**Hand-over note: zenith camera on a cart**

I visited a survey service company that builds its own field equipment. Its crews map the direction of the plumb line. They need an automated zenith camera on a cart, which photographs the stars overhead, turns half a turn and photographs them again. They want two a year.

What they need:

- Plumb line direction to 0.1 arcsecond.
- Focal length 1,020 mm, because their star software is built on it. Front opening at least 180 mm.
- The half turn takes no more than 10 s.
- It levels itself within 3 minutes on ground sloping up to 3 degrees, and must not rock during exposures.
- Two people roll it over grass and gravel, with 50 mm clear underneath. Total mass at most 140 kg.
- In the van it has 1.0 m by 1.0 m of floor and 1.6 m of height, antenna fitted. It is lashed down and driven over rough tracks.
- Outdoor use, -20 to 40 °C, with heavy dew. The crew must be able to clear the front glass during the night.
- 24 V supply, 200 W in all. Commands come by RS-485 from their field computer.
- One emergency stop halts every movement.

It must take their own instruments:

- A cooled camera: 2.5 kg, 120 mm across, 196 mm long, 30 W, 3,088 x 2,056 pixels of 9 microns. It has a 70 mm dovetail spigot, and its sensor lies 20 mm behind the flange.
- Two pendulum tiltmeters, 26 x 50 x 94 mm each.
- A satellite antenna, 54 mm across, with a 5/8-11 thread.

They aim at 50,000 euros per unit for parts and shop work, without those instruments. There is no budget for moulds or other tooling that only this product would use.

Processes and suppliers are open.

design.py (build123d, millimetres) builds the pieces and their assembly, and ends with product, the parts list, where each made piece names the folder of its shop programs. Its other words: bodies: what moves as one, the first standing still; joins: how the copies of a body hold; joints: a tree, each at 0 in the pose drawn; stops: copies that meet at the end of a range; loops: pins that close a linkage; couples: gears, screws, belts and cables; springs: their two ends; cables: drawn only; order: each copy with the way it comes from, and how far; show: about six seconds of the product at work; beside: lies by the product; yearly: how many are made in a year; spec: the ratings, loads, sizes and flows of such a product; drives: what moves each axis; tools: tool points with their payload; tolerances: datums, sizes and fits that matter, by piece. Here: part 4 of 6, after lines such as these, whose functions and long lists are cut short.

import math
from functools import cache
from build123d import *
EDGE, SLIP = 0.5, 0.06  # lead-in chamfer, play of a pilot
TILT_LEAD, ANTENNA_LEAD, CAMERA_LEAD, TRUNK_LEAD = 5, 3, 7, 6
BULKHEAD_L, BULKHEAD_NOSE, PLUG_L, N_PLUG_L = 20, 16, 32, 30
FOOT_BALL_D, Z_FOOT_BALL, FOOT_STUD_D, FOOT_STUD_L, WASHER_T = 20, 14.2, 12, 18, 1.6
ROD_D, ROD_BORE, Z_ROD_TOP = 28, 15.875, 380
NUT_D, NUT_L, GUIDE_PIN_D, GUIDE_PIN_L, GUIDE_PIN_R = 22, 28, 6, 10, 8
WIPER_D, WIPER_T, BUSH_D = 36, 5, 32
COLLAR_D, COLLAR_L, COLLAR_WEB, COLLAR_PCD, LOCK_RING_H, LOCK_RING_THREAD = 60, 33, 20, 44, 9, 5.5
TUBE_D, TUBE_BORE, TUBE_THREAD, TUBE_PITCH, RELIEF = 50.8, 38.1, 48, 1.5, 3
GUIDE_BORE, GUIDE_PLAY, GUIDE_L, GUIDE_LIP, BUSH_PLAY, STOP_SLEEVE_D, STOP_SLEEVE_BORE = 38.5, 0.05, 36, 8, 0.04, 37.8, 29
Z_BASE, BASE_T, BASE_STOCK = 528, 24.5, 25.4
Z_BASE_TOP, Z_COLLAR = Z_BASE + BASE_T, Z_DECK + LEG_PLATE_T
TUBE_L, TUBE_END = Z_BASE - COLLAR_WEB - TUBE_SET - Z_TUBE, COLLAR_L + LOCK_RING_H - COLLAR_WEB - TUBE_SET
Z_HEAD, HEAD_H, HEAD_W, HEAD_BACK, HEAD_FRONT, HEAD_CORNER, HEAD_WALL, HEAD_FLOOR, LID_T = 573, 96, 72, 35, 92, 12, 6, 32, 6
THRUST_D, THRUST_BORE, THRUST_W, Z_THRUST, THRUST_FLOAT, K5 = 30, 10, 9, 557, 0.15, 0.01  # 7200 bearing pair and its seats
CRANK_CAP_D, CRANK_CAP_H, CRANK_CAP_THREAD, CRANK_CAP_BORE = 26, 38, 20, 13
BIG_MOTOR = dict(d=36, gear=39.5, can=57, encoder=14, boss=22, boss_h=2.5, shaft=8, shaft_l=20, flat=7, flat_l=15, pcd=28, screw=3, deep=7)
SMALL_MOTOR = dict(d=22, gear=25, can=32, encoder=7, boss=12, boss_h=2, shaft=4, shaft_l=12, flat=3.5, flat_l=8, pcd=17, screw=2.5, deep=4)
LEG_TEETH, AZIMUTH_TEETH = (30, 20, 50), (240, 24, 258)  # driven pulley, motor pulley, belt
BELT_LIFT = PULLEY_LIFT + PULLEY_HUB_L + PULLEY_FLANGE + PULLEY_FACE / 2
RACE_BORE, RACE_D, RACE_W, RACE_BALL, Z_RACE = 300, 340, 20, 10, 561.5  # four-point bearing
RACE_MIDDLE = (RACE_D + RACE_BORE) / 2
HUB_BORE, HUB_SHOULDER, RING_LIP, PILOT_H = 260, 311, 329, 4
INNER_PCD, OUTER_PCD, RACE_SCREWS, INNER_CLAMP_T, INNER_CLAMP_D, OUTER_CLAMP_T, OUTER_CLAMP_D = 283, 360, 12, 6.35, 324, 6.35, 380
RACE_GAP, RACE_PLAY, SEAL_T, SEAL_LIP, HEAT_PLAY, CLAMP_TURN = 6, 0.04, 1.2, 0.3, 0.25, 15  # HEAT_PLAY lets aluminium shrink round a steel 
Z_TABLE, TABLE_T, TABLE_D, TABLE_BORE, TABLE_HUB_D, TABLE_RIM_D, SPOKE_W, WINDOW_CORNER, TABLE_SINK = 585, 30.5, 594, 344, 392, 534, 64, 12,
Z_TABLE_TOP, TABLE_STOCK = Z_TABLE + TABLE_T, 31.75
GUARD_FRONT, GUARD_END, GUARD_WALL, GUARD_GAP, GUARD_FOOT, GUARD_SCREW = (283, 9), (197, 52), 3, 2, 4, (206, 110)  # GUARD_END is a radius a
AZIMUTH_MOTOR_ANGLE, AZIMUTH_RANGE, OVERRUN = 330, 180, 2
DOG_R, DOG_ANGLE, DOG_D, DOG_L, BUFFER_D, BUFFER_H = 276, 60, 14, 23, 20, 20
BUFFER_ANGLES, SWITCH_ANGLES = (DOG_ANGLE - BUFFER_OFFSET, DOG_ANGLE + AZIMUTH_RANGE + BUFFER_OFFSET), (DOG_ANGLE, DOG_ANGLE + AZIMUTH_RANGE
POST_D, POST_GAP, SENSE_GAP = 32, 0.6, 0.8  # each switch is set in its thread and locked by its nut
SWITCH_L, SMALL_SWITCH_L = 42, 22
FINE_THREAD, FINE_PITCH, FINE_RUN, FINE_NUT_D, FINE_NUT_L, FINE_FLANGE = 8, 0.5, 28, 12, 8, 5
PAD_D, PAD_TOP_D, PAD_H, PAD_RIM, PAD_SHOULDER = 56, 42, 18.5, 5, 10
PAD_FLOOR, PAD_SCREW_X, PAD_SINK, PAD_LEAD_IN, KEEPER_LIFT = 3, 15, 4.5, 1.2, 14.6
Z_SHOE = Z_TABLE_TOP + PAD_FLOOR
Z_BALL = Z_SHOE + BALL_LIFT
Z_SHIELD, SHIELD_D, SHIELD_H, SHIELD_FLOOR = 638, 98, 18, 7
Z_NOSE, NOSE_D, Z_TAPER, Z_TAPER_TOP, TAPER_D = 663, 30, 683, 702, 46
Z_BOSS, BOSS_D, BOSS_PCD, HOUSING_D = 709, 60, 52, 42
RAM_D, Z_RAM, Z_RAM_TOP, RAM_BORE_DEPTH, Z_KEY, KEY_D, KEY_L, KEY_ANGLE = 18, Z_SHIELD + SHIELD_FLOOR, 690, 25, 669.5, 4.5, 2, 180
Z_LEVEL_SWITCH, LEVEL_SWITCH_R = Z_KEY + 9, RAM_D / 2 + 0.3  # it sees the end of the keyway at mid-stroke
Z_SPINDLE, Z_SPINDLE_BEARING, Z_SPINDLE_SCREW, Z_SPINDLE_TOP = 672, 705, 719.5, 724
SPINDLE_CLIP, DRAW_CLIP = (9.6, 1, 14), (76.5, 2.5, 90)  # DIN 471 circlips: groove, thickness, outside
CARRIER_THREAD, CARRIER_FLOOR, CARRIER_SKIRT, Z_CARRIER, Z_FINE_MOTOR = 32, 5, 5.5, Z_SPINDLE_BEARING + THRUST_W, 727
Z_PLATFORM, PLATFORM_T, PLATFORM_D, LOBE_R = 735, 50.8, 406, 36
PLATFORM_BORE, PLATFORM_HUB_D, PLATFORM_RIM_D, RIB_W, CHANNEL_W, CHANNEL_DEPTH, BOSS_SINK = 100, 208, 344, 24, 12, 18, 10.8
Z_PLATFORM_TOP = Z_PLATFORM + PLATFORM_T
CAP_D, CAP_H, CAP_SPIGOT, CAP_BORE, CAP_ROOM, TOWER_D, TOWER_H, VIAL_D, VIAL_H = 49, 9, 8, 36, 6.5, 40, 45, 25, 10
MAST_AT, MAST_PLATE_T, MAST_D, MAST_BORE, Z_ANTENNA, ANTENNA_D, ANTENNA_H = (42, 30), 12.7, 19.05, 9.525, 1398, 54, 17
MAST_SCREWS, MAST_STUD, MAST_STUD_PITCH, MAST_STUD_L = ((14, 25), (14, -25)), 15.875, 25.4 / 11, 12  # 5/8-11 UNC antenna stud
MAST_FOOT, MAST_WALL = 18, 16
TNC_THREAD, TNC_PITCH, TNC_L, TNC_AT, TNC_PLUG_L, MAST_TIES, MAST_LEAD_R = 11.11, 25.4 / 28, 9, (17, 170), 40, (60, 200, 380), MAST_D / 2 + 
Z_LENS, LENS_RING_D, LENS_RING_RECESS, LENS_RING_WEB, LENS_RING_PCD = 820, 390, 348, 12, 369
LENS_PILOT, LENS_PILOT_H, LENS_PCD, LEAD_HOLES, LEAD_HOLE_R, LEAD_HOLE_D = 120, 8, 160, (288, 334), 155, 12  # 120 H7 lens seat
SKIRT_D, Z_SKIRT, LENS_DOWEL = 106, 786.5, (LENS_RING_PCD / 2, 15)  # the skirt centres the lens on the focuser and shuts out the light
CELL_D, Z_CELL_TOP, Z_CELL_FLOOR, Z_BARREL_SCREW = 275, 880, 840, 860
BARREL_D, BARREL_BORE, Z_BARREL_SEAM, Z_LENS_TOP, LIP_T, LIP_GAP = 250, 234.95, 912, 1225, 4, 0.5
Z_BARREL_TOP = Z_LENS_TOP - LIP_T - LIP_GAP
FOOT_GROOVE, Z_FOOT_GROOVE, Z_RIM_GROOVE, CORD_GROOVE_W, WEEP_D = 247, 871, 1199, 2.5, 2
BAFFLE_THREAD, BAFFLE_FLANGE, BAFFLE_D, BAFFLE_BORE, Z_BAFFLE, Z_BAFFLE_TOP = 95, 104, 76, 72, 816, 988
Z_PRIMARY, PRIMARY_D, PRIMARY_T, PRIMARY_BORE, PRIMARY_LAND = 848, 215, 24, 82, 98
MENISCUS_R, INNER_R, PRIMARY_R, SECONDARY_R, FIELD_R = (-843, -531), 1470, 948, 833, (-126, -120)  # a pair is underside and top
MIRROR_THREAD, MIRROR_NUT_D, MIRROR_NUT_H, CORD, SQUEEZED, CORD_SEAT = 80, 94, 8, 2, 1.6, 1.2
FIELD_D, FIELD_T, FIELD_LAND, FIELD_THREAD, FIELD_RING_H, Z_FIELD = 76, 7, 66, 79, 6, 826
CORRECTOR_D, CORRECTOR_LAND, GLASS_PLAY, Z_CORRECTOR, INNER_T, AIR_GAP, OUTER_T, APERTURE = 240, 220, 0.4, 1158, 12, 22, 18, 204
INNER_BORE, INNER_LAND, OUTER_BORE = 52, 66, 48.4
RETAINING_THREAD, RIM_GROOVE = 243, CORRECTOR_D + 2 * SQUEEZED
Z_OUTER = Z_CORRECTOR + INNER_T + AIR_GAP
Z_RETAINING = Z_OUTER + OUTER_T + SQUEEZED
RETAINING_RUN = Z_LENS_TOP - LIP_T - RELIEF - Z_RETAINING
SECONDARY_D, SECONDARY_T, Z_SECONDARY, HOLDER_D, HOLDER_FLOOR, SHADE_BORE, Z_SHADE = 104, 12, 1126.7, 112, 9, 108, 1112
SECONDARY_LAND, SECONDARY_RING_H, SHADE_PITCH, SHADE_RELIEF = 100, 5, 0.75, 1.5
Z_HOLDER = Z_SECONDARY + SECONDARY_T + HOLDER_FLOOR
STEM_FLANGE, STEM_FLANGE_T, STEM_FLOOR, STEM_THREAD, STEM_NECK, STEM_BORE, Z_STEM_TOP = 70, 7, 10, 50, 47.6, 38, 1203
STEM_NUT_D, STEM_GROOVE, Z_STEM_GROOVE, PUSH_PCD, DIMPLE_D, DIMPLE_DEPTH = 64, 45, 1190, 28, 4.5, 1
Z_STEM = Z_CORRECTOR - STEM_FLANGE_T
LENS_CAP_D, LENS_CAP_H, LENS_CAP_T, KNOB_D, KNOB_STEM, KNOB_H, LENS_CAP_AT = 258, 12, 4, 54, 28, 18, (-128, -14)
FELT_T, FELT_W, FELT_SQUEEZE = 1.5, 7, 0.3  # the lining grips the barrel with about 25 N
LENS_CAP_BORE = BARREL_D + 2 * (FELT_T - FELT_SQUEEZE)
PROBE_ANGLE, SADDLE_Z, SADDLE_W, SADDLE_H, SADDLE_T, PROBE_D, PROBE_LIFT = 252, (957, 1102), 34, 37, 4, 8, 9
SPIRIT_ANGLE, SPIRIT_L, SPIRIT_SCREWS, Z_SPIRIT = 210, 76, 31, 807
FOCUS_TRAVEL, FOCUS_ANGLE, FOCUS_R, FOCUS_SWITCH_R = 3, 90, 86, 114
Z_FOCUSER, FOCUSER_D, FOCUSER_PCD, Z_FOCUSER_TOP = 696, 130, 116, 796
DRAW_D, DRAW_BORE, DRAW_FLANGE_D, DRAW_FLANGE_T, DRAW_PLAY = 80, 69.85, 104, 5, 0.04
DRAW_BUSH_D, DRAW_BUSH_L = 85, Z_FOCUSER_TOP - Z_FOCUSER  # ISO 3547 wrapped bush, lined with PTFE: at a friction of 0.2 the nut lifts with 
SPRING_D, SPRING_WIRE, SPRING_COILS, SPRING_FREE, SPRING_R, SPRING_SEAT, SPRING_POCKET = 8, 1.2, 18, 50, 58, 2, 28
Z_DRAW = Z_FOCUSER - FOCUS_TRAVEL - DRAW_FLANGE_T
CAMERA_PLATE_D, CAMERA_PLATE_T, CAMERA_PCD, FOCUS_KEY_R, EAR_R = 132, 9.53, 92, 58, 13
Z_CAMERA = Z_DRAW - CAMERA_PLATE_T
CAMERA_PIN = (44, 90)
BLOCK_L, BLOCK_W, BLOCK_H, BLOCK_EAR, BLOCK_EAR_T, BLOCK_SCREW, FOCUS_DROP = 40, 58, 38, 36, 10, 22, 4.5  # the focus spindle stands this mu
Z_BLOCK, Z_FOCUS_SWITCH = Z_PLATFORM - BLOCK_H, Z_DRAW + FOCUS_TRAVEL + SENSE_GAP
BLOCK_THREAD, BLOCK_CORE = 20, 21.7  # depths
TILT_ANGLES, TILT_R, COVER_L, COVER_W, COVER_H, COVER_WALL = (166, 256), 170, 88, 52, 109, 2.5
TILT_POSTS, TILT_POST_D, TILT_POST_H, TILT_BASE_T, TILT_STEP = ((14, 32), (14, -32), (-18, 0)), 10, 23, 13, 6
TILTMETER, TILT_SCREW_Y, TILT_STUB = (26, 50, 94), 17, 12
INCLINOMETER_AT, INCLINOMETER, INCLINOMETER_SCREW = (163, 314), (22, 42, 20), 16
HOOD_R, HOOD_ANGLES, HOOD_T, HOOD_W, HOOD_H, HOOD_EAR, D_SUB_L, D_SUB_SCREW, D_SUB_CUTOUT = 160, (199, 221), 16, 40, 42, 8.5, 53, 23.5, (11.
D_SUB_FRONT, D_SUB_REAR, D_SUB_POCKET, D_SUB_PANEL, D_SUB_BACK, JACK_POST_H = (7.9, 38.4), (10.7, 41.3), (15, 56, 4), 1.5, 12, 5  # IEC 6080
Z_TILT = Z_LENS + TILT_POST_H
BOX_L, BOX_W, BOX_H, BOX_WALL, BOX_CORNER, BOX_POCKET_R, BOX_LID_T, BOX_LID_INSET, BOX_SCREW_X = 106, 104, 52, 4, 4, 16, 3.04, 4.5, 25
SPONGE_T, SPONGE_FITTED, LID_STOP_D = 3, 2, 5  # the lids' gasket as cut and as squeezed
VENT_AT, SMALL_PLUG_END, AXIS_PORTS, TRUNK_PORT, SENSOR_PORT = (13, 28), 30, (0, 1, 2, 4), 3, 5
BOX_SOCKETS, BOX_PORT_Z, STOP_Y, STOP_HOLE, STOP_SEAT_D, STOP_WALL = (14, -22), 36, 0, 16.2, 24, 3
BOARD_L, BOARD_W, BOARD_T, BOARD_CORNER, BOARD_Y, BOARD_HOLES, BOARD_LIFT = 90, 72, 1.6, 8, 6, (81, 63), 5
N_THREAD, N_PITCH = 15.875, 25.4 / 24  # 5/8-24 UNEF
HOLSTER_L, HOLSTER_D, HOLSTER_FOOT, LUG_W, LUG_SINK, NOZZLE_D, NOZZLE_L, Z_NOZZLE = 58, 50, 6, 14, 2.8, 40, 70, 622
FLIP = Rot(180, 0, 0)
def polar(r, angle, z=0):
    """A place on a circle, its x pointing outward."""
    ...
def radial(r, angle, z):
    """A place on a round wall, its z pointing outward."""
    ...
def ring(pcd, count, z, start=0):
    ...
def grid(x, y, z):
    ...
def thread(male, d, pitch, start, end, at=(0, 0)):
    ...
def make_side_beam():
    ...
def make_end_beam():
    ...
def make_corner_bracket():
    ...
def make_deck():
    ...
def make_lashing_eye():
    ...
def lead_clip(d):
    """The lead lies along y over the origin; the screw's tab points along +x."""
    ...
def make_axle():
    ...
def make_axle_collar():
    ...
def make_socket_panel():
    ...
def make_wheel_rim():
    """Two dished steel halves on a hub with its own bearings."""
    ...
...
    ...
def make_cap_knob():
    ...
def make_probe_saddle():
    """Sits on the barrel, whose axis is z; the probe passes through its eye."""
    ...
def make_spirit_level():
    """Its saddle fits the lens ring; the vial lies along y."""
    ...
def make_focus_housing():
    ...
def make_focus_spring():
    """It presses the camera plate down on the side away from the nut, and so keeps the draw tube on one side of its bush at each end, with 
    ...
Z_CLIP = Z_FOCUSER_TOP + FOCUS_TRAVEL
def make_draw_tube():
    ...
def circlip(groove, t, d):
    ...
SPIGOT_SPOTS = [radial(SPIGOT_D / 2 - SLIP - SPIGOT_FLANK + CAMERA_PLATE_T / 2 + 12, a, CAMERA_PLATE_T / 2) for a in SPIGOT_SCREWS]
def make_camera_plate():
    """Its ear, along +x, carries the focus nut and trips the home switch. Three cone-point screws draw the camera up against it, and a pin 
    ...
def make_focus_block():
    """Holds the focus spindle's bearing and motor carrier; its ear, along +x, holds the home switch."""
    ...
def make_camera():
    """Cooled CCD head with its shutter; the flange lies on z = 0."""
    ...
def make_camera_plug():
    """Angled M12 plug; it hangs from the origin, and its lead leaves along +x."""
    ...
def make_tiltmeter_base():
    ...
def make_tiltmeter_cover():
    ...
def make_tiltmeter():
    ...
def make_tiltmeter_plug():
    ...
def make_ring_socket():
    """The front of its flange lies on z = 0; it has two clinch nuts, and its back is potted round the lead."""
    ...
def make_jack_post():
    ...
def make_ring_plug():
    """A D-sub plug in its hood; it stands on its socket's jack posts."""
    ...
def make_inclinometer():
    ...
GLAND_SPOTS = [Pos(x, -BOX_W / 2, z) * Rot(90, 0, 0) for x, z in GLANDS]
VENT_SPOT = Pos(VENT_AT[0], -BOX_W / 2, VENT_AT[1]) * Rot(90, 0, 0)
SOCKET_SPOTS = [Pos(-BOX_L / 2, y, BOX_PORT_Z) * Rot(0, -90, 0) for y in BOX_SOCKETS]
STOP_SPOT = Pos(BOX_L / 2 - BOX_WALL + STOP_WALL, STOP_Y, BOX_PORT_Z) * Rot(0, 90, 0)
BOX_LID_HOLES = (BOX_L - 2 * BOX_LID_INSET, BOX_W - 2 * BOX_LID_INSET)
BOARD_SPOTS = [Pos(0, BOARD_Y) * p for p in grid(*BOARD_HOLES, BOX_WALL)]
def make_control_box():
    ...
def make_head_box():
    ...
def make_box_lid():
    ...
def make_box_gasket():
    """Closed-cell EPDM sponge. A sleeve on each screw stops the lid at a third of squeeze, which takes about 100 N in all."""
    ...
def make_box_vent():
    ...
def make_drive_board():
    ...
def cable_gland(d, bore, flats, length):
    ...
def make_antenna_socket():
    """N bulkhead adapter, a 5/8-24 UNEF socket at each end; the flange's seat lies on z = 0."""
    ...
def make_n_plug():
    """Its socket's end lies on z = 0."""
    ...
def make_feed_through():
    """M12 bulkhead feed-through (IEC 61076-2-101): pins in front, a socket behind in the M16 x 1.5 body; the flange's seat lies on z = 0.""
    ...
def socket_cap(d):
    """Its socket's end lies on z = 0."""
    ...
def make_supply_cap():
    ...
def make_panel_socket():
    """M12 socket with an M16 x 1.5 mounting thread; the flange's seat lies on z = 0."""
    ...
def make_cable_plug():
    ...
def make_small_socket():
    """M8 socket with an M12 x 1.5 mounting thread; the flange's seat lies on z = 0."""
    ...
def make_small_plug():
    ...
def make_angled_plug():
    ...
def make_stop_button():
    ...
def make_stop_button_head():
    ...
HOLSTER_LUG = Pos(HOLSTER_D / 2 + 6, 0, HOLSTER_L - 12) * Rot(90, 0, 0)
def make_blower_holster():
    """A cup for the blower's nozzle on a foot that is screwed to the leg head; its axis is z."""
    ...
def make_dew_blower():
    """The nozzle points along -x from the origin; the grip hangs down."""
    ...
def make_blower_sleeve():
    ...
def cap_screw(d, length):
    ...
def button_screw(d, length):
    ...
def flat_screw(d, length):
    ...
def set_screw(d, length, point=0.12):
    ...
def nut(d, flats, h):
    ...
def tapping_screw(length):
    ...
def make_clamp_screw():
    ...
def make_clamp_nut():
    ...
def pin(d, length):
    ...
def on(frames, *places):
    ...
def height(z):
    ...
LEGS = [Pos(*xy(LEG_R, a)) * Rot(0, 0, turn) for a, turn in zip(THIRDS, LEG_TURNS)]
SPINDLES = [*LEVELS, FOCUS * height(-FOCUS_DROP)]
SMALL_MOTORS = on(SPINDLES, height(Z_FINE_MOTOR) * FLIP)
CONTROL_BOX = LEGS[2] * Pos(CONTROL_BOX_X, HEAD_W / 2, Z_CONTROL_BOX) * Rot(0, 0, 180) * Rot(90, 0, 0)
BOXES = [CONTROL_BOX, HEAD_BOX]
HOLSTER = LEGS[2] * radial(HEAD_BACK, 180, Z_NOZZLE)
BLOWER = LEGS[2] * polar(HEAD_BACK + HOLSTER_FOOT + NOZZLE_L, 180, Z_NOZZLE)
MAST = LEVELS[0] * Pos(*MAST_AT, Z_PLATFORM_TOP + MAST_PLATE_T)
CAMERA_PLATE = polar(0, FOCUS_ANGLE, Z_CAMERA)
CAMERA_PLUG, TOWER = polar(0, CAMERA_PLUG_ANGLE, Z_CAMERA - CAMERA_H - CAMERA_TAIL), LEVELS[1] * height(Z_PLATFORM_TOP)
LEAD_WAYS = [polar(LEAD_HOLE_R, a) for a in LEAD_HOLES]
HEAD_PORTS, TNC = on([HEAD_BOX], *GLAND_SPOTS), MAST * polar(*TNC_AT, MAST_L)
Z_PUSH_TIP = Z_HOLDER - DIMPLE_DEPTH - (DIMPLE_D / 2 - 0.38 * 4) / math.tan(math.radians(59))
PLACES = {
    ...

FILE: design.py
    "Azimuth bearing seal": [height(Z_RACE + 1), height(Z_RACE + RACE_W - 1 - SEAL_T)],
    "Inner clamp ring": [height(Z_RACE + RACE_W)], "Inner race screw": ring(INNER_PCD, RACE_SCREWS, Z_RACE + RACE_W + INNER_CLAMP_T),
    "Outer clamp ring": [height(Z_RACE) * FLIP], "Pulley ring": [height(Z_RACE)], "Turntable": [height(Z_TABLE)],
    "Outer race screw": on(ring(OUTER_PCD, RACE_SCREWS, Z_RACE - OUTER_CLAMP_T, CLAMP_TURN), FLIP), "Turntable screw": ring(OUTER_PCD, RACE_SCREWS, Z_TABLE_TOP - TABLE_SINK),
    "Belt guard": [GUARD * height(Z_BASE_TOP)], "Guard screw": on([GUARD * height(Z_BASE_TOP + GUARD_FOOT)], *GUARD_SCREWS),
    "Azimuth belt": [polar(0, AZIMUTH_MOTOR_ANGLE, Z_BASE_TOP + BELT_LIFT)],
    "Steady post": on(LEVELS, height(Z_BASE_TOP)), "Post screw": on(LEVELS, height(Z_BASE_TOP + 20)),
    "Stop dog": [polar(DOG_R, DOG_ANGLE, Z_TABLE)], "Dog screw": [polar(DOG_R, DOG_ANGLE, Z_TABLE_TOP - TABLE_SINK)],
    "Rubber buffer": [polar(DOG_R, a, Z_BASE_TOP) for a in BUFFER_ANGLES],
    "Azimuth limit switch": [polar(DOG_R, a, Z_TABLE - DOG_L - SENSE_GAP) * FLIP for a in SWITCH_ANGLES],

    "Levelling pad": on(LEVELS, height(Z_TABLE_TOP)), "Pad shoe": on(LEVELS, height(Z_SHOE)), "Ball stud": on(LEVELS, height(Z_BALL)),
    "Keeper screw": on(LEVELS, *on([height(Z_TABLE_TOP)], *KEEPERS)),
    "Pad screw": on(LEVELS, *[Pos(s * PAD_SCREW_X, 0, Z_TABLE_TOP + PAD_H - PAD_SINK) for s in (-1, 1)]),
    "Level switch": on(LEVELS, radial(LEVEL_SWITCH_R, KEY_ANGLE, Z_LEVEL_SWITCH)), "Level switch nut": on(LEVELS, radial(NOSE_D / 2, KEY_ANGLE, Z_LEVEL_SWITCH) * Rot(0, 0, 30)),
    "Dew shield": on(LEVELS, height(Z_SHIELD)), "Levelling ram": on(LEVELS, polar(0, KEY_ANGLE, Z_RAM)), "Key screw": on(LEVELS, radial(NOSE_D / 2, KEY_ANGLE, Z_KEY)),
    "Fine nut": [*on(LEVELS, height(Z_RAM_TOP) * FLIP), FOCUS * height(Z_CAMERA)], "Fine spindle": on(SPINDLES, height(Z_SPINDLE)),
    "Spindle bearing outer ring": on(SPINDLES, height(Z_SPINDLE_BEARING)), "Spindle bearing inner ring": on(SPINDLES, height(Z_SPINDLE_BEARING)),
    "Spindle circlip": on(SPINDLES, height(Z_CARRIER)), "Spindle screw": on(SPINDLES, radial(5.5, 0, Z_SPINDLE_SCREW)),
    "Screw housing": on(LEVELS, height(Z_NOSE)), "Screw boss": on(LEVELS, height(Z_BOSS)),
    "Motor carrier": on(SPINDLES, height(Z_CARRIER)), "Fine motor": SMALL_MOTORS, "Fine motor shaft": SMALL_MOTORS,
    "Carrier screw": on(SMALL_MOTORS, *ring(SMALL_MOTOR["pcd"], 4, CARRIER_FLOOR, 45)),
    "Platform": [height(Z_PLATFORM)], "Boss screw": on(LEVELS, *ring(BOSS_PCD, 3, Z_PLATFORM_TOP - BOSS_SINK)),
    "Motor cap": [LEVELS[2] * height(Z_PLATFORM_TOP)], "Level tower": [TOWER], "Tower vent": [TOWER * TOWER_VENT], "Vial screw": [TOWER * VIAL_SCREW],
    "Lobe screw": on(CAP_SCREWS, height(HOUSING_D / 2 + 12 - LOBE_R)),
    "Circular level": [TOWER * height(TOWER_H - VIAL_H)], "Earthing screw": EARTH_SCREWS,
    "Mast plate": [LEVELS[0] * height(Z_PLATFORM_TOP)], "Mast plate screw": [LEVELS[0] * Pos(x, y, Z_PLATFORM_TOP + MAST_PLATE_T) for x, y in MAST_SCREWS],
    "Mast": [MAST], "Mast screw": [MAST * radial((MAST_FOOT - SLIP) / 2 + 6, 90, -MAST_PLATE_T / 2)], "Antenna": [MAST * height(MAST_L)],
    "Antenna plug": [TNC], "Mast tie": [MAST * polar(0, TNC_AT[1], z) for z in MAST_TIES],

    "Lens ring": [height(Z_PLATFORM_TOP)], "Lens ring screw": ring(LENS_RING_PCD, 6, Z_PLATFORM_TOP + 24),
    "Lead gland": on(LEAD_WAYS, height(Z_LENS)),
    "Lens dowel": [polar(*LENS_DOWEL, Z_PLATFORM_TOP - 10)], "Rear cell": [height(Z_LENS)], "Cell screw": on(ring(LENS_PCD, 6, Z_LENS - LENS_RING_WEB), FLIP),
    "Barrel": [height(Z_CELL_FLOOR)], "Barrel screw": [radial(BARREL_D / 2 - 4 + 16, a, Z_BARREL_SCREW) for a in range(30, 360, 60)],

    "Barrel O-ring": [height(Z_FOOT_GROOVE + CORD_GROOVE_W / 2)], "Rim O-ring": [height(Z_RIM_GROOVE + CORD_GROOVE_W / 2)], "Drying cartridge": [DRIER],
    "Baffle": [height(Z_BAFFLE)], "Primary mirror": [height(Z_PRIMARY)], "Mirror O-ring": [height(Z_PRIMARY + PRIMARY_T + SQUEEZED / 2)], "Mirror nut": [height(Z_MIRROR_NUT)],
    "Field lens": [height(Z_FIELD)], "Field lens ring": [height(Z_FIELD) * FLIP],
    "Inner corrector": [height(Z_CORRECTOR)], "Corrector spacer": [height(Z_CORRECTOR + INNER_T)], "Outer corrector": [height(Z_OUTER)],
    "Corrector O-ring": [height(Z_RETAINING - SQUEEZED / 2)], "Retaining ring": [height(Z_RETAINING)],
    "Secondary holder": [height(Z_HOLDER)], "Secondary mirror": [height(Z_HOLDER - HOLDER_FLOOR) * FLIP],
    "Secondary O-ring": [height(Z_SECONDARY_LAND - SQUEEZED / 2)], "Secondary ring": [height(Z_SECONDARY_RING) * FLIP],
    "Secondary stem": [height(Z_STEM)], "Stem nut": [height(Z_STEM_NUT)], "Stem nut O-ring": [height(Z_INNER_LAND + SQUEEZED / 2)],
    "Stem O-ring": [height(Z_STEM_GROOVE + CORD_GROOVE_W / 2)], "Stem plug": [height(Z_STEM_TOP)],
    "Pull screw": [height(Z_STEM + STEM_FLOOR)], "Push screw": ring(PUSH_PCD, 3, Z_PUSH_TIP + 16),
    "Probe saddle": [polar(0, PROBE_ANGLE, z) for z in SADDLE_Z], "Temperature probe": [polar(BARREL_D / 2 + PROBE_LIFT, PROBE_ANGLE, SADDLE_Z[0] - 12)],
    "Spirit level": [SPIRIT], "Spirit level screw": [SPIRIT * Pos(0, s * SPIRIT_SCREWS, 3) for s in (-1, 1)],
    "Lens cap": [Pos(*LENS_CAP_AT)], "Cap knob": [Pos(*LENS_CAP_AT, LENS_CAP_H)], "Knob screw": [Pos(*LENS_CAP_AT, LENS_CAP_H - LENS_CAP_T) * FLIP],
    "Cap felt": [Pos(*LENS_CAP_AT, LENS_CAP_H - LENS_CAP_T - FELT_W)],

    "Focus housing": [height(Z_FOCUSER)], "Focus housing screw": ring(FOCUSER_PCD, 4, Z_PLATFORM_TOP, 45),
    "Draw tube bush": [height(Z_FOCUSER)],
    "Focus spring": [polar(-SPRING_R, FOCUS_ANGLE, Z_DRAW - SPRING_SEAT)], "Camera pin": [CAMERA_PLATE * polar(*CAMERA_PIN, -3)],
    "Focus key pin": [polar(FOCUS_KEY_R, FOCUS_ANGLE, Z_FOCUSER + 10) * FLIP],
    "Draw tube": [height(Z_DRAW)], "Circlip": [height(Z_CLIP)], "Camera plate": [CAMERA_PLATE],
    "Camera": [height(Z_CAMERA)], "Camera plug": [CAMERA_PLUG], "Spigot screw": on([CAMERA_PLATE], *SPIGOT_SPOTS), "Flange screw": ring(CAMERA_PCD, 4, Z_DRAW + DRAW_FLANGE_T, 45),
    "Focus block": [FOCUS * height(Z_BLOCK)], "Focus block screw": [FOCUS * Pos(0, s * BLOCK_SCREW, Z_BLOCK) * FLIP for s in (-1, 1)],
    "Focus home switch": [polar(FOCUS_SWITCH_R, FOCUS_ANGLE, Z_FOCUS_SWITCH)],
    "Switch nut": [*[polar(DOG_R, a, Z_BASE) * FLIP for a in SWITCH_ANGLES], polar(FOCUS_SWITCH_R, FOCUS_ANGLE, Z_BLOCK) * FLIP],

    "Tiltmeter post": on(TILTS, *[Pos(x, y, Z_LENS) for x, y in TILT_POSTS]), "Tiltmeter base": on(TILTS, height(Z_TILT)),
    "Tiltmeter post screw": on(TILTS, *[Pos(x, y, Z_TILT + TILT_BASE_T) for x, y in TILT_POSTS]),
    "Tiltmeter": on(TILTS, height(Z_TILT + TILT_BASE_T)), "Tiltmeter screw": on(TILTS, *[Pos(0, s * TILT_SCREW_Y, Z_TILT) * FLIP for s in (-1, 1)]),
    "Tiltmeter plug": on(TILTS, height(Z_TILT)), "Tiltmeter cover": on(TILTS, height(Z_TILT + TILT_STEP)),
    "Cover screw": on(TILTS, *[radial(COVER_L / 2, a, Z_TILT + (TILT_STEP + TILT_BASE_T) / 2) for a in (90, 270)]),
    "Ring socket": on(HOODS, height(Z_LENS - D_SUB_PANEL)), "Jack post": on(HOODS, *on(HOOD_SCREWS, height(Z_LENS))),
    "Ring plug": on(HOODS, height(Z_LENS + JACK_POST_H)), "Ring plug screw": on(HOODS, *on(HOOD_SCREWS, height(Z_LENS + JACK_POST_H + HOOD_EAR))),
    "Inclinometer": [INCLINE * height(Z_LENS)], "Inclinometer screw": [INCLINE * Pos(0, s * INCLINOMETER_SCREW, Z_LENS + 3) for s in (-1, 1)],

    "Control box": [CONTROL_BOX], "Head box": [HEAD_BOX], "Box screw": on(BOXES, *[Pos(s * BOX_SCREW_X, 0, BOX_WALL) for s in (-1, 1)]),
    "Board spacer": on(BOXES, *BOARD_SPOTS), "Drive board": on(BOXES, Pos(0, BOARD_Y, BOX_WALL + BOARD_LIFT)),
    "Board screw": on(BOXES, *on(BOARD_SPOTS, height(BOARD_LIFT + BOARD_T))),
    "Box gasket": on(BOXES, height(BOX_H)), "Lid stop": on(BOXES, *grid(*BOX_LID_HOLES, BOX_H)),
    "Box lid": on(BOXES, height(BOX_H + SPONGE_FITTED)), "Box lid screw": on(BOXES, *grid(*BOX_LID_HOLES, BOX_H + SPONGE_FITTED + BOX_LID_T)),
    "Box vent": on(BOXES, VENT_SPOT), "Axis socket": [HEAD_PORTS[k] for k in AXIS_PORTS], "Axis plug": [HEAD_PORTS[k] for k in AXIS_PORTS],
    "Trunk socket": [HEAD_PORTS[TRUNK_PORT]], "Trunk plug": [HEAD_PORTS[TRUNK_PORT]], "Sensor socket": [HEAD_PORTS[SENSOR_PORT]], "Sensor plug": [HEAD_PORTS[SENSOR_PORT]],
    "Cable gland": on([CONTROL_BOX], *GLAND_SPOTS), "Blower socket": [CONTROL_BOX * SOCKET_SPOTS[0]], "Supply socket": [CONTROL_BOX * SOCKET_SPOTS[1]],
    "Blower plug": [CONTROL_BOX * SOCKET_SPOTS[0]], "Supply cap": [CONTROL_BOX * SOCKET_SPOTS[1]],
    "Stop button": [CONTROL_BOX * STOP_SPOT], "Stop button head": [CONTROL_BOX * STOP_SPOT], "Stop button nut": [CONTROL_BOX * STOP_SPOT * height(-STOP_WALL) * FLIP],
    "Blower holster": [HOLSTER], "Holster screw": [LEGS[2] * height(Z_HEAD) * p * height(HOLSTER_FOOT) for p in HEAD_END_HOLES],
    "Clamp screw": [HOLSTER * HOLSTER_LUG * height(LUG_W / 2 - LUG_SINK)], "Clamp nut": [HOLSTER * HOLSTER_LUG * height(-LUG_W / 2) * FLIP],
    "Dew blower": [BLOWER], "Blower sleeve": [BLOWER],
}

# The threads by which made pieces screw together, in each piece's own coordinates.
THREADS = {
    "Leg tube": [thread(True, TUBE_THREAD, TUBE_PITCH, 0, TUBE_END - RELIEF), thread(True, TUBE_THREAD, TUBE_PITCH, TUBE_L, TUBE_L - TUBE_END + RELIEF)],
    "Leg collar": [thread(False, TUBE_THREAD, TUBE_PITCH, COLLAR_L, COLLAR_WEB + RELIEF)],
    "Collar lock ring": [thread(False, TUBE_THREAD, TUBE_PITCH, 0, LOCK_RING_THREAD)],
    "Crank cap": [thread(True, CRANK_CAP_THREAD, 1.5, -9, -2)],
    "Head lid": [thread(False, CRANK_CAP_THREAD, 1.5, LID_T, 0)],
    "Fine spindle": [thread(True, FINE_THREAD, FINE_PITCH, 0, FINE_RUN)],
    "Focus block": [thread(False, CARRIER_THREAD, 1, BLOCK_H, BLOCK_H - BLOCK_THREAD)],
    "Fine nut": [thread(False, FINE_THREAD, FINE_PITCH, -FINE_FLANGE, FINE_NUT_L)],
    "Screw housing": [thread(False, CARRIER_THREAD, 1, Z_PLATFORM + PILOT_H - Z_NOSE, Z_CARRIER + CARRIER_SKIRT - Z_NOSE)],
    "Motor carrier": [thread(True, CARRIER_THREAD, 1, CARRIER_H, CARRIER_SKIRT + 1)],
    "Mast": [thread(True, MAST_STUD, MAST_STUD_PITCH, MAST_L + MAST_STUD_L, MAST_L + 4)],
    "Rear cell": [thread(False, BAFFLE_THREAD, 1.5, Z_CELL_FLOOR - Z_LENS, -LENS_PILOT_H)],
    "Baffle": [thread(True, BAFFLE_THREAD, 1.5, 0, Z_CELL_FLOOR - Z_BAFFLE - RELIEF), thread(False, FIELD_THREAD, 0.75, 0, Z_FIELD - Z_BAFFLE + 0.5),
               thread(True, MIRROR_THREAD, 1, Z_PRIMARY + PRIMARY_T + 12 - Z_BAFFLE, Z_PRIMARY + PRIMARY_T - Z_BAFFLE)],
    "Mirror nut": [thread(False, MIRROR_THREAD, 1, MIRROR_NUT_H, CORD_SEAT)],
    "Secondary stem": [thread(True, STEM_THREAD, 1, round(Z_INNER_LAND) + 9 - Z_STEM, round(Z_INNER_LAND) - Z_STEM)],
    "Stem nut": [thread(False, STEM_THREAD, 1, MIRROR_NUT_H, CORD_SEAT)],
    "Field lens ring": [thread(True, FIELD_THREAD, 0.75, FIELD_RING_H, 0)],
    "Barrel": [thread(False, RETAINING_THREAD, 1.5, Z_BARREL_TOP - Z_CELL_FLOOR, Z_RETAINING - 1 - Z_CELL_FLOOR)],
    "Retaining ring": [thread(True, RETAINING_THREAD, 1.5, 0, RETAINING_RUN)],
    "Secondary holder": [thread(False, SHADE_BORE, SHADE_PITCH, Z_SHADE - Z_HOLDER, Z_SECONDARY_RING - SHADE_RELIEF - Z_HOLDER)],
    "Secondary ring": [thread(True, SHADE_BORE, SHADE_PITCH, SECONDARY_RING_H, 0)],
}


def copies(piece, name):
    return [place * piece for place in PLACES[name]]


if __name__ == "__main__":
    assembly = Compound(children=[
        *copies(make_side_beam(), "Side beam"),  # Side beam
        *copies(make_end_beam(), "End beam"),  # End beam
        *copies(make_corner_bracket(), "Corner bracket"),  # Corner bracket
        *copies(button_screw(6, 12), "Corner bolt"),  # Corner bolt
        *copies(nut(6, 10, 7), "Corner nut"),  # Corner nut
        *copies(make_deck(), "Deck"),  # Deck
        *copies(button_screw(6, 25), "Deck bolt"),  # Deck bolt
        *copies(nut(6, 10, 7), "Deck nut"),  # Deck nut
        *copies(bought_ring(18, 6.4, WASHER_T, 0.1), "Deck washer"),  # Deck washer
        *copies(make_lashing_eye(), "Lashing eye"),  # Lashing eye
        *copies(make_axle(), "Axle"),  # Axle
        *copies(make_axle_collar(), "Axle collar"),  # Axle collar
        *copies(set_screw(5, 6), "Axle collar screw"),  # Axle collar screw
        *copies(make_wheel_rim(), "Wheel rim"),  # Wheel rim
        *copies(make_tyre(), "Tyre"),  # Tyre
        *copies(make_tyre_valve(), "Tyre valve"),  # Tyre valve
        *copies(bought_ring(24, 8.4, 2), "Wheel washer"),  # Wheel washer
        *copies(cap_screw(8, 16), "Wheel screw"),  # Wheel screw
        *copies(make_socket_panel(), "Socket panel"),  # Socket panel
        *copies(button_screw(6, 25), "Panel bolt"),  # Panel bolt
        *copies(nut(6, 10, 7), "Panel nut"),  # Panel nut
        *copies(make_feed_through(), "Tilt socket"),  # Tilt socket
        *copies(make_feed_through(), "Camera socket"),  # Camera socket
        *copies(make_cable_plug(), "Tilt lead plug"),  # Tilt lead plug
        *copies(make_cable_plug(), "Camera lead plug"),  # Camera lead plug
        *copies(socket_cap(12), "Socket cap"),  # Socket cap
        *copies(nut(16, 19, 3), "Socket nut"),  # Socket nut
        *copies(make_antenna_socket(), "Antenna socket"),  # Antenna socket
        *copies(nut(N_THREAD, 19, 3), "Antenna socket nut"),  # Antenna socket nut
        *copies(make_n_plug(), "Antenna lead plug"),  # Antenna lead plug
        *copies(socket_cap(N_THREAD), "Antenna socket cap"),  # Antenna socket cap
        *copies(lead_clip(TILT_LEAD), "Tiltmeter lead clip"),  # Tiltmeter lead clip
        *copies(lead_clip(ANTENNA_LEAD), "Antenna lead clip"),  # Antenna lead clip
        *copies(lead_clip(CAMERA_LEAD), "Camera lead clip"),  # Camera lead clip
        *copies(lead_clip(TRUNK_LEAD), "Trunk lead clip"),  # Trunk lead clip
        *copies(tapping_screw(13), "Clip screw"),  # Clip screw
        *copies(button_screw(3, 8), "Platform clip screw"),  # Platform clip screw
        *copies(make_foot(), "Foot"),  # Foot
        *copies(make_foot_stud(), "Foot stud"),  # Foot stud
        *copies(make_foot_sleeve(), "Foot sleeve"),  # Foot sleeve
        *copies(pin(GUIDE_PIN_D, 35), "Sleeve pin"),  # Sleeve pin
        *copies(make_leg_rod(), "Leg rod"),  # Leg rod
        *copies(make_lead_nut(), "Lead nut"),  # Lead nut
        *copies(pin(GUIDE_PIN_D, GUIDE_PIN_L), "Guide pin"),  # Guide pin
        *copies(make_guide_ring(), "Guide ring"),  # Guide ring
        *copies(make_leg_key(), "Leg key"),  # Leg key
        *copies(make_stop_sleeve(), "Stop sleeve"),  # Stop sleeve
        *copies(make_leg_tube(), "Leg tube"),  # Leg tube
        *copies(make_collar_lock_ring(), "Collar lock ring"),  # Collar lock ring
        *copies(proximity_switch(5, SMALL_SWITCH_L), "Leg switch"),  # Leg switch
        *copies(nut(5, 8, 2.7), "Leg switch nut"),  # Leg switch nut
        *copies(make_leg_collar(), "Leg collar"),  # Leg collar
        *copies(bought_ring(BUSH_D, ROD_D + BUSH_PLAY, COLLAR_WEB), "Rod bush"),  # Rod bush
        *copies(make_rod_wiper(), "Rod wiper"),  # Rod wiper
        *copies(make_leg_plate(), "Leg plate"),  # Leg plate
        *copies(flat_screw(5, 25), "Collar screw"),  # Collar screw
        *copies(button_screw(6, 35), "Leg plate bolt"),  # Leg plate bolt
        *copies(nut(6, 10, 7), "Leg plate nut"),  # Leg plate nut
        *copies(make_bearing_neck(), "Bearing neck"),  # Bearing neck
        *copies(make_lead_screw(), "Lead screw"),  # Lead screw
        *copies(bought_ring(THRUST_D, 17.2, THRUST_W), "Thrust bearing outer ring"),  # Thrust bearing outer ring
        *copies(bought_ring(17, THRUST_BORE, THRUST_W), "Thrust bearing inner ring"),  # Thrust bearing inner ring
        *copies(make_leg_head(), "Leg head"),  # Leg head
        *copies(cap_screw(5, 90), "Head screw"),  # Head screw
        *copies(make_pulley_spacer(), "Pulley spacer"),  # Pulley spacer
        *copies(pulley(LEG_TEETH[0], THRUST_BORE, THRUST_BORE / 2 - 1), "Screw pulley"),  # Screw pulley
        *copies(nut(10, 16, 5), "Screw lock nut"),  # Screw lock nut
        *copies(belt(*LEG_TEETH), "Leg belt"),  # Leg belt
        *copies(gear_motor(BIG_MOTOR), "Gear motor"),  # Gear motor
        *copies(motor_shaft(BIG_MOTOR), "Gear motor shaft"),  # Gear motor shaft
        *copies(make_motor_plate(), "Motor plate"),  # Motor plate
        *copies(cap_screw(3, 8), "Gear motor screw"),  # Gear motor screw
        *copies(cap_screw(4, 10), "Motor plate screw"),  # Motor plate screw
        *copies(bought_ring(9, 4.3, 0.8, 0.1), "Motor plate washer"),  # Motor plate washer
        *copies(pulley(LEG_TEETH[1], BIG_MOTOR["shaft"]), "Leg motor pulley"),  # Leg motor pulley
        *copies(pulley(AZIMUTH_TEETH[1], BIG_MOTOR["shaft"]), "Azimuth motor pulley"),  # Azimuth motor pulley
        *copies(set_screw(4, 6), "Pulley screw"),  # Pulley screw
        *copies(make_motor_can(), "Motor can"),  # Motor can
        *copies(set_screw(4, 5), "Can screw"),  # Can screw
        *copies(make_lead_guide(), "Lead guide"),  # Lead guide
        *copies(cap_screw(4, 40), "Lead guide screw"),  # Lead guide screw
        *copies(set_screw(4, 6), "Blanking screw"),  # Blanking screw
        *copies(make_head_gasket(), "Head gasket"),  # Head gasket
        *copies(make_head_lid(), "Head lid"),  # Head lid
        *copies(button_screw(3, 12), "Head lid screw"),  # Head lid screw
        *copies(make_crank_cap(), "Crank cap"),  # Crank cap
        *copies(make_panel_socket(), "Leg socket"),  # Leg socket
        *copies(make_cable_plug(), "Leg plug"),  # Leg plug
        *copies(make_base_plate(), "Base plate"),  # Base plate
        *copies(make_ear_brace(), "Ear brace"),  # Ear brace
        *copies(flat_screw(5, 25), "Brace screw"),  # Brace screw
        *copies(make_bearing_hub(), "Bearing hub"),  # Bearing hub
        *copies(race(RACE_MIDDLE - RACE_GAP, RACE_BORE), "Azimuth bearing inner ring"),  # Azimuth bearing inner ring
        *copies(race(RACE_D, RACE_MIDDLE + RACE_GAP), "Azimuth bearing outer ring"),  # Azimuth bearing outer ring
        *copies(make_race_balls(), "Azimuth bearing balls"),  # Azimuth bearing balls
        *copies(bought_ring(RACE_MIDDLE + RACE_GAP, RACE_MIDDLE - RACE_GAP - 2 * SEAL_LIP, SEAL_T, 0.1), "Azimuth bearing seal"),  # Azimuth bearing seal
        *copies(make_inner_clamp_ring(), "Inner clamp ring"),  # Inner clamp ring
        *copies(cap_screw(5, 45), "Inner race screw"),  # Inner race screw
        *copies(make_outer_clamp_ring(), "Outer clamp ring"),  # Outer clamp ring
        *copies(make_pulley_ring(), "Pulley ring"),  # Pulley ring
        *copies(make_turntable(), "Turntable"),  # Turntable
        *copies(flat_screw(4, 12), "Outer race screw"),  # Outer race screw
        *copies(cap_screw(5, 30), "Turntable screw"),  # Turntable screw
        *copies(belt(*AZIMUTH_TEETH), "Azimuth belt"),  # Azimuth belt
        *copies(make_belt_guard(), "Belt guard"),  # Belt guard
        *copies(button_screw(4, 12), "Guard screw"),  # Guard screw
        *copies(make_steady_post(), "Steady post"),  # Steady post
        *copies(cap_screw(6, 30), "Post screw"),  # Post screw
        *copies(make_stop_dog(), "Stop dog"),  # Stop dog
        *copies(cap_screw(6, 30), "Dog screw"),  # Dog screw
        *copies(make_rubber_buffer(), "Rubber buffer"),  # Rubber buffer
        *copies(proximity_switch(8, SWITCH_L), "Azimuth limit switch"),  # Azimuth limit switch
        *copies(nut(8, 13, 4), "Switch nut"),  # Switch nut
        *copies(make_levelling_pad(), "Levelling pad"),  # Levelling pad
        *copies(make_pad_shoe(), "Pad shoe"),  # Pad shoe
        *copies(make_ball_stud(), "Ball stud"),  # Ball stud
        *copies(button_screw(4, 16), "Keeper screw"),  # Keeper screw
        *copies(cap_screw(4, 25), "Pad screw"),  # Pad screw
        *copies(make_dew_shield(), "Dew shield"),  # Dew shield
        *copies(make_levelling_ram(), "Levelling ram"),  # Levelling ram
        *copies(make_key_screw(), "Key screw"),  # Key screw
        *copies(proximity_switch(5, SMALL_SWITCH_L), "Level switch"),  # Level switch
        *copies(nut(5, 8, 2.7), "Level switch nut"),  # Level switch nut
        *copies(make_fine_nut(), "Fine nut"),  # Fine nut
        *copies(bought_ring(THRUST_D, 17.2, THRUST_W), "Spindle bearing outer ring"),  # Spindle bearing outer ring
        *copies(bought_ring(17, THRUST_BORE, THRUST_W), "Spindle bearing inner ring"),  # Spindle bearing inner ring
        *copies(make_fine_spindle(), "Fine spindle"),  # Fine spindle
        *copies(circlip(*SPINDLE_CLIP), "Spindle circlip"),  # Spindle circlip
        *copies(set_screw(3, 4), "Spindle screw"),  # Spindle screw
        *copies(make_screw_housing(), "Screw housing"),  # Screw housing
        *copies(make_screw_boss(), "Screw boss"),  # Screw boss
        *copies(make_motor_carrier(), "Motor carrier"),  # Motor carrier
        *copies(gear_motor(SMALL_MOTOR), "Fine motor"),  # Fine motor
        *copies(motor_shaft(SMALL_MOTOR), "Fine motor shaft"),  # Fine motor shaft
        *copies(cap_screw(2.5, 8), "Carrier screw"),  # Carrier screw
        *copies(make_platform(), "Platform"),  # Platform
        *copies(cap_screw(4, 50), "Boss screw"),  # Boss screw
        *copies(make_motor_cap(), "Motor cap"),  # Motor cap
        *copies(make_level_tower(), "Level tower"),  # Level tower
        *copies(set_screw(4, 12), "Lobe screw"),  # Lobe screw
        *copies(make_circular_level(), "Circular level"),  # Circular level
        *copies(make_vial_screw(), "Vial screw"),  # Vial screw
        *copies(make_tower_vent(), "Tower vent"),  # Tower vent
        *copies(cap_screw(6, 10), "Earthing screw"),  # Earthing screw
        *copies(make_mast_plate(), "Mast plate"),  # Mast plate
        *copies(button_screw(5, 20), "Mast plate screw"),  # Mast plate screw
        *copies(make_mast(), "Mast"),  # Mast
        *copies(set_screw(5, 6), "Mast screw"),  # Mast screw
        *copies(make_antenna(), "Antenna"),  # Antenna
        *copies(make_antenna_plug(), "Antenna plug"),  # Antenna plug
        *copies(make_mast_tie(), "Mast tie"),  # Mast tie
        *copies(make_lens_ring(), "Lens ring"),  # Lens ring
        *copies(cap_screw(6, 35), "Lens ring screw"),  # Lens ring screw
        *copies(pin(5, 20), "Lens dowel"),  # Lens dowel
        *copies(cable_gland(LEAD_HOLE_D, 7, 15, 21), "Lead gland"),  # Lead gland
        *copies(make_rear_cell(), "Rear cell"),  # Rear cell
        *copies(cap_screw(6, 20), "Cell screw"),  # Cell screw
        *copies(make_barrel(), "Barrel"),  # Barrel
        *copies(set_screw(5, 16), "Barrel screw"),  # Barrel screw
        *copies(o_ring(FOOT_GROOVE), "Barrel O-ring"),  # Barrel O-ring
        *copies(o_ring(CORRECTOR_D), "Rim O-ring"),  # Rim O-ring
        *copies(make_drying_cartridge(), "Drying cartridge"),  # Drying cartridge
        *copies(make_baffle(), "Baffle"),  # Baffle
        *copies(make_primary_mirror(), "Primary mirror"),  # Primary mirror
        *copies(o_ring(PRIMARY_BORE + 3), "Mirror O-ring"),  # Mirror O-ring
        *copies(make_mirror_nut(), "Mirror nut"),  # Mirror nut
        *copies(glass(FIELD_D, FIELD_T, FIELD_LAND, *FIELD_R), "Field lens"),  # Field lens
        *copies(make_field_lens_ring(), "Field lens ring"),  # Field lens ring
        *copies(make_inner_corrector(), "Inner corrector"),  # Inner corrector
        *copies(make_corrector_spacer(), "Corrector spacer"),  # Corrector spacer
        *copies(glass(CORRECTOR_D, OUTER_T, CORRECTOR_LAND, *MENISCUS_R, bore=OUTER_BORE, bevel=1), "Outer corrector"),  # Outer corrector
        *copies(o_ring(CORRECTOR_D - 12), "Corrector O-ring"),  # Corrector O-ring
        *copies(make_retaining_ring(), "Retaining ring"),  # Retaining ring
        *copies(make_secondary_holder(), "Secondary holder"),  # Secondary holder
        *copies(glass(SECONDARY_D, SECONDARY_RIM, SECONDARY_LAND, 0, SECONDARY_R), "Secondary mirror"),  # Secondary mirror
        *copies(o_ring(SECONDARY_LAND), "Secondary O-ring"),  # Secondary O-ring
        *copies(make_secondary_ring(), "Secondary ring"),  # Secondary ring
        *copies(make_secondary_stem(), "Secondary stem"),  # Secondary stem
        *copies(o_ring(INNER_BORE + 3), "Stem nut O-ring"),  # Stem nut O-ring
        *copies(make_stem_nut(), "Stem nut"),  # Stem nut
        *copies(o_ring(STEM_GROOVE), "Stem O-ring"),  # Stem O-ring
        *copies(make_stem_plug(), "Stem plug"),  # Stem plug
        *copies(cap_screw(5, 20), "Pull screw"),  # Pull screw
        *copies(set_screw(4, 16), "Push screw"),  # Push screw
        *copies(make_probe_saddle(), "Probe saddle"),  # Probe saddle
        *copies(pin(PROBE_D, SADDLE_Z[1] - SADDLE_Z[0] + 24), "Temperature probe"),  # Temperature probe
        *copies(make_spirit_level(), "Spirit level"),  # Spirit level
        *copies(button_screw(3, 12), "Spirit level screw"),  # Spirit level screw
        *copies(make_lens_cap(), "Lens cap"),  # Lens cap
        *copies(make_cap_knob(), "Cap knob"),  # Cap knob
        *copies(button_screw(6, 12), "Knob screw"),  # Knob screw

        *copies(bought_ring(LENS_CAP_BORE, LENS_CAP_BORE - 2 * FELT_T, FELT_W, 0.1), "Cap felt"),  # Cap felt
        *copies(make_focus_housing(), "Focus housing"),  # Focus housing
        *copies(cap_screw(5, 60), "Focus housing screw"),  # Focus housing screw
        *copies(bought_ring(DRAW_BUSH_D, DRAW_D + BUSH_PLAY, DRAW_BUSH_L), "Draw tube bush"),  # Draw tube bush
        *copies(make_focus_spring(), "Focus spring"),  # Focus spring
        *copies(pin(5, 28), "Focus key pin"),  # Focus key pin
        *copies(make_draw_tube(), "Draw tube"),  # Draw tube
        *copies(circlip(*DRAW_CLIP), "Circlip"),  # Circlip
        *copies(make_camera_plate(), "Camera plate"),  # Camera plate
        *copies(pin(3, 12), "Camera pin"),  # Camera pin
        *copies(make_camera(), "Camera"),  # Camera
        *copies(make_camera_plug(), "Camera plug"),  # Camera plug
        *copies(set_screw(5, 12, 0.45), "Spigot screw"),  # Spigot screw
        *copies(flat_screw(4, 12), "Flange screw"),  # Flange screw
        *copies(make_focus_block(), "Focus block"),  # Focus block
        *copies(cap_screw(4, 45), "Focus block screw"),  # Focus block screw
        *copies(proximity_switch(8, SWITCH_L), "Focus home switch"),  # Focus home switch
        *copies(bought_ring(TILT_POST_D, 4.3, TILT_POST_H), "Tiltmeter post"),  # Tiltmeter post
        *copies(make_tiltmeter_base(), "Tiltmeter base"),  # Tiltmeter base
        *copies(cap_screw(4, 45), "Tiltmeter post screw"),  # Tiltmeter post screw
        *copies(make_tiltmeter(), "Tiltmeter"),  # Tiltmeter
        *copies(cap_screw(4, 20), "Tiltmeter screw"),  # Tiltmeter screw
        *copies(make_tiltmeter_plug(), "Tiltmeter plug"),  # Tiltmeter plug
        *copies(make_tiltmeter_cover(), "Tiltmeter cover"),  # Tiltmeter cover
        *copies(button_screw(3, 8), "Cover screw"),  # Cover screw
        *copies(make_ring_socket(), "Ring socket"),  # Ring socket
        *copies(make_jack_post(), "Jack post"),  # Jack post
        *copies(make_ring_plug(), "Ring plug"),  # Ring plug
        *copies(cap_screw(3, 12), "Ring plug screw"),  # Ring plug screw
        *copies(make_inclinometer(), "Inclinometer"),  # Inclinometer
        *copies(cap_screw(4, 12), "Inclinometer screw"),  # Inclinometer screw
        *copies(make_control_box(), "Control box"),  # Control box
        *copies(make_head_box(), "Head box"),  # Head box
        *copies(button_screw(4, 10), "Box screw"),  # Box screw
        *copies(bought_ring(6, 3.2, BOARD_LIFT), "Board spacer"),  # Board spacer
        *copies(make_drive_board(), "Drive board"),  # Drive board
        *copies(button_screw(3, 10), "Board screw"),  # Board screw
        *copies(make_box_gasket(), "Box gasket"),  # Box gasket
        *copies(bought_ring(LID_STOP_D, 3.2, SPONGE_FITTED, 0.1), "Lid stop"),  # Lid stop
        *copies(make_box_lid(), "Box lid"),  # Box lid
        *copies(button_screw(3, 12), "Box lid screw"),  # Box lid screw
        *copies(cable_gland(12, 7, 15, 21), "Cable gland"),  # Cable gland
        *copies(make_box_vent(), "Box vent"),  # Box vent
        *copies(make_small_socket(), "Axis socket"),  # Axis socket
        *copies(make_small_socket(), "Sensor socket"),  # Sensor socket
        *copies(make_panel_socket(), "Trunk socket"),  # Trunk socket
        *copies(make_small_plug(), "Axis plug"),  # Axis plug
        *copies(make_small_plug(), "Sensor plug"),  # Sensor plug
        *copies(make_cable_plug(), "Trunk plug"),  # Trunk plug
        *copies(make_panel_socket(), "Blower socket"),  # Blower socket
        *copies(make_panel_socket(), "Supply socket"),  # Supply socket
        *copies(make_angled_plug(), "Blower plug"),  # Blower plug
        *copies(make_supply_cap(), "Supply cap"),  # Supply cap
        *copies(make_stop_button(), "Stop button"),  # Stop button
        *copies(make_stop_button_head(), "Stop button head"),  # Stop button head
        *copies(nut(16, 20, 4), "Stop button nut"),  # Stop button nut
        *copies(make_blower_holster(), "Blower holster"),  # Blower holster
        *copies(button_screw(4, 12), "Holster screw"),  # Holster screw
        *copies(make_clamp_screw(), "Clamp screw"),  # Clamp screw
        *copies(make_clamp_nut(), "Clamp nut"),  # Clamp nut
        *copies(make_dew_blower(), "Dew blower"),  # Dew blower
        *copies(make_blower_sleeve(), "Blower sleeve"),  # Blower sleeve
    ])


# ================================================================ the product
def made(name, material, finish, **more):
    return {name: {"folder": name.lower().replace(" ", "_"), "material": material, "finish": finish, **({"threads": THREADS[name]} if name in THREADS else {}), **more}}


def bought(name, what, material=None, finish=None, grams=None, **more):
    return {name: {"bought": what, **({"material": material, "finish": finish, "grams": grams} if material else {"finish": "stainless steel"}), **more}}


def all_of(*names):
    return [f"{name}-{k + 1}" for name in names for k in range(len(PLACES[name]))]


def share(k, of, *names):
    """The copies that belong to the k-th of several equal units."""
    return [copy for name in names for copy in all_of(name)[k * len(PLACES[name]) // of:(k + 1) * len(PLACES[name]) // of]]


def place_of(copy):
    name, number = copy.rsplit("-", 1)
    return PLACES[name][int(number) - 1]


def spot(place, x=0, y=0, z=0):
    return [round(v, 3) for v in (place * Pos(x, y, z)).position]


def way(place, x=0, y=0, z=1):
    return [round(v, 5) for v in (place * Pos(x, y, z)).position - place.position]


def put(names, toward=(0, 0, 1), travel=60, **more):
    return {"put": [names] if isinstance(names, str) else names, "from": list(toward), "travel": travel, **more}


def drive_in(names, travel=30, sign=1):
    """Each copy comes in along its own axis."""
    steps = {}
    for copy in names:
        steps.setdefault(tuple(way(place_of(copy), z=sign)), []).append(copy)
    return [put(batch, toward, travel) for toward, batch in steps.items()]


def group(name, *steps):
    return {"group": name, "steps": [s for step in steps for s in (step if isinstance(step, list) else [step])]}


def first(*names):
    return {"put": list(names)}


ALU, SHEET_ALU, STAINLESS, BRONZE, ACETAL, STEEL = "aluminium 6061-T6", "aluminium 5052-H32", "stainless steel 303", "phosphor bronze", "acetal (POM)", "mild steel S235"
BRIGHT, ORANGE = "aluminium", "#e2501e paint"
BELOW = (0, 0, -1)
LEAD_SCREW, THRUST_BEARING, RACE = "lead screw Tr14 x 3 with machined end and bronze nut, self-locking", "angular contact ball bearing 7200-2RS, sealed, 10 x 30 x 9", "thin section bearing 300 x 340 x 20, four-point, stainless, sealed and greased, 55 kN"
BIG, SMALL = "DC servo gearmotor 36 mm with encoder, planetary 51:1, 24 V 1 A, 110 rpm, 1.5 N m", "DC servo gearmotor 22 mm with encoder, planetary 104:1, 24 V 0.3 A, 60 rpm, 0.5 N m"
WHEEL, BLOWER_NAME, STOP = "pneumatic wheel 12 1/2 x 2 1/4, 300 x 55, ball bearings, bore 3/4 in, 80 kg", "hand-held dew blower 24 V 60 W with thermostat and thermal fuse", "emergency stop button 16 mm, 30 mm head, twist release, NC, 24 V 1.5 A"
THRUST_PAD, SPINDLE_BEARING = "swivel thrust pad 16 mm with captive ball stud M6, 3 kN", "deep groove ball bearing 6200-2RS, 10 x 30 x 9"
SWIVEL_FOOT = "levelling foot 120 mm with captive ball stud M12 x 18, 10 degrees each way, 5 kN"
ANTENNA_SOCKET = "coaxial bulkhead adapter, type N socket to socket, 50 ohm, sealed, IP67, with its nut"
SOCKET_THREADS, PLUG_THREADS = [thread(True, 16, 1.5, 0, -12), thread(False, 12, 1, 4, -5)], [thread(True, 12, 1, -4, 4)]
FEED_THREADS = [thread(True, 16, 1.5, 0, -BULKHEAD_L), thread(False, 12, 1, -BULKHEAD_L, 9 - BULKHEAD_L), thread(True, 12, 1, BULKHEAD_NOSE, 6)]
M8_PINS, M12_KINDS = {"Axis": 8, "Sensor": 6}, {"Tilt": "B-coded, 5 pins, 4 A", "Camera": "A-coded, 12 pins, 1.5 A"}
HEAD_SOCKETS, HEAD_PLUGS = ([f"{name} {half}" for name in ("Axis", "Sensor", "Trunk")] for half in ("socket", "plug"))
LEAD_CLIPS = [f"{name} lead clip" for name in ("Tiltmeter", "Antenna", "Camera", "Trunk")]
STANDARD = {
    "ISO7380 M6x12": ["Corner bolt", "Knob screw"], "ISO7040 M6": ["Corner nut", "Deck nut", "Panel nut", "Leg plate nut"], "ISO7380 M6x25": ["Deck bolt", "Panel bolt"],
    "ISO4026 M5x6": ["Axle collar screw", "Mast screw"], "ISO4762 M8x16": ["Wheel screw"], "ISO2338 6x35": ["Sleeve pin"], "ISO2338 6x10": ["Guide pin"],
    "ISO10642 M5x25": ["Collar screw", "Brace screw"], "ISO7380 M6x35": ["Leg plate bolt"], "ISO4762 M5x90": ["Head screw"], "ISO4035 M10x0.75": ["Screw lock nut"],
    "ISO4035 M5x0.5": ["Leg switch nut", "Level switch nut"], "ISO4035 M8x1": ["Switch nut"], "ISO7089 M4": ["Motor plate washer"], "TAPPING 3.5x13": ["Clip screw"], "ISO4026 M4x12": ["Lobe screw"], "ISO4026 M4x16": ["Push screw"],
    "ISO4762 M3x8": ["Gear motor screw"], "ISO4762 M4x12": ["Inclinometer screw"], "ISO4026 M4x6": ["Pulley screw", "Blanking screw"], "ISO4026 M4x5": ["Can screw"],
    "ISO7380 M3x12": ["Head lid screw", "Spirit level screw", "Box lid screw"], "ISO4762 M5x45": ["Inner race screw"], "ISO4762 M5x30": ["Turntable screw"], "ISO4762 M6x30": ["Post screw", "Dog screw"],
    "ISO4762 M4x25": ["Pad screw"], "ISO7380 M4x16": ["Keeper screw"], "ISO4026 M3x4": ["Spindle screw"], "ISO4762 M2.5x8": ["Carrier screw"], "ISO4762 M4x50": ["Boss screw"],
    "ISO7380 M5x20": ["Mast plate screw"], "ISO4762 M6x35": ["Lens ring screw"], "ISO4762 M6x20": ["Cell screw"], "ISO4026 M5x16": ["Barrel screw"], "ISO4762 M5x60": ["Focus housing screw"],
    "ISO2338 5x28": ["Focus key pin"], "ISO10642 M4x12": ["Flange screw", "Outer race screw"], "ISO4762 M4x10": ["Motor plate screw"], "ISO4762 M4x45": ["Tiltmeter post screw", "Focus block screw"],
    "ISO4762 M4x20": ["Tiltmeter screw"], "ISO4017 M4x20": ["Clamp screw"], "DIN466 M4": ["Clamp nut"], "ISO7380 M3x8": ["Cover screw", "Platform clip screw"], "ISO7380 M4x10": ["Box screw"], "ISO7380 M4x12": ["Holster screw", "Guard screw"],
    "ISO7380 M3x10": ["Board screw"], "ISO2338 5x20": ["Lens dowel"], "ISO2338 3x12": ["Camera pin"], "ISO4762 M5x20": ["Pull screw"],
    "ISO4762 M3x12": ["Ring plug screw"], "ISO4762 M4x40": ["Lead guide screw"], "ISO4762 M6x10": ["Earthing screw"],
}
PIECES = [
    *[made(n, STEEL, ORANGE) for n in ("Side beam", "End beam", "Corner bracket")],
    made("Deck", "plywood", "#8a8784 paint"), made("Stop sleeve", ACETAL, "white plastic"),
    made("Crank cap", ACETAL, "black plastic"), made("Head gasket", "rubber EPDM", "black rubber"), made("Box gasket", "foam", "black rubber"),
    *[made(n, STAINLESS, "stainless steel") for n in ("Axle", "Foot sleeve", "Leg rod", "Pulley spacer", "Levelling pad", "Levelling ram", "Fine spindle")],
    *[made(n, "stainless steel 304", "stainless steel") for n in ("Inner clamp ring", "Outer clamp ring", "Focus spring")],
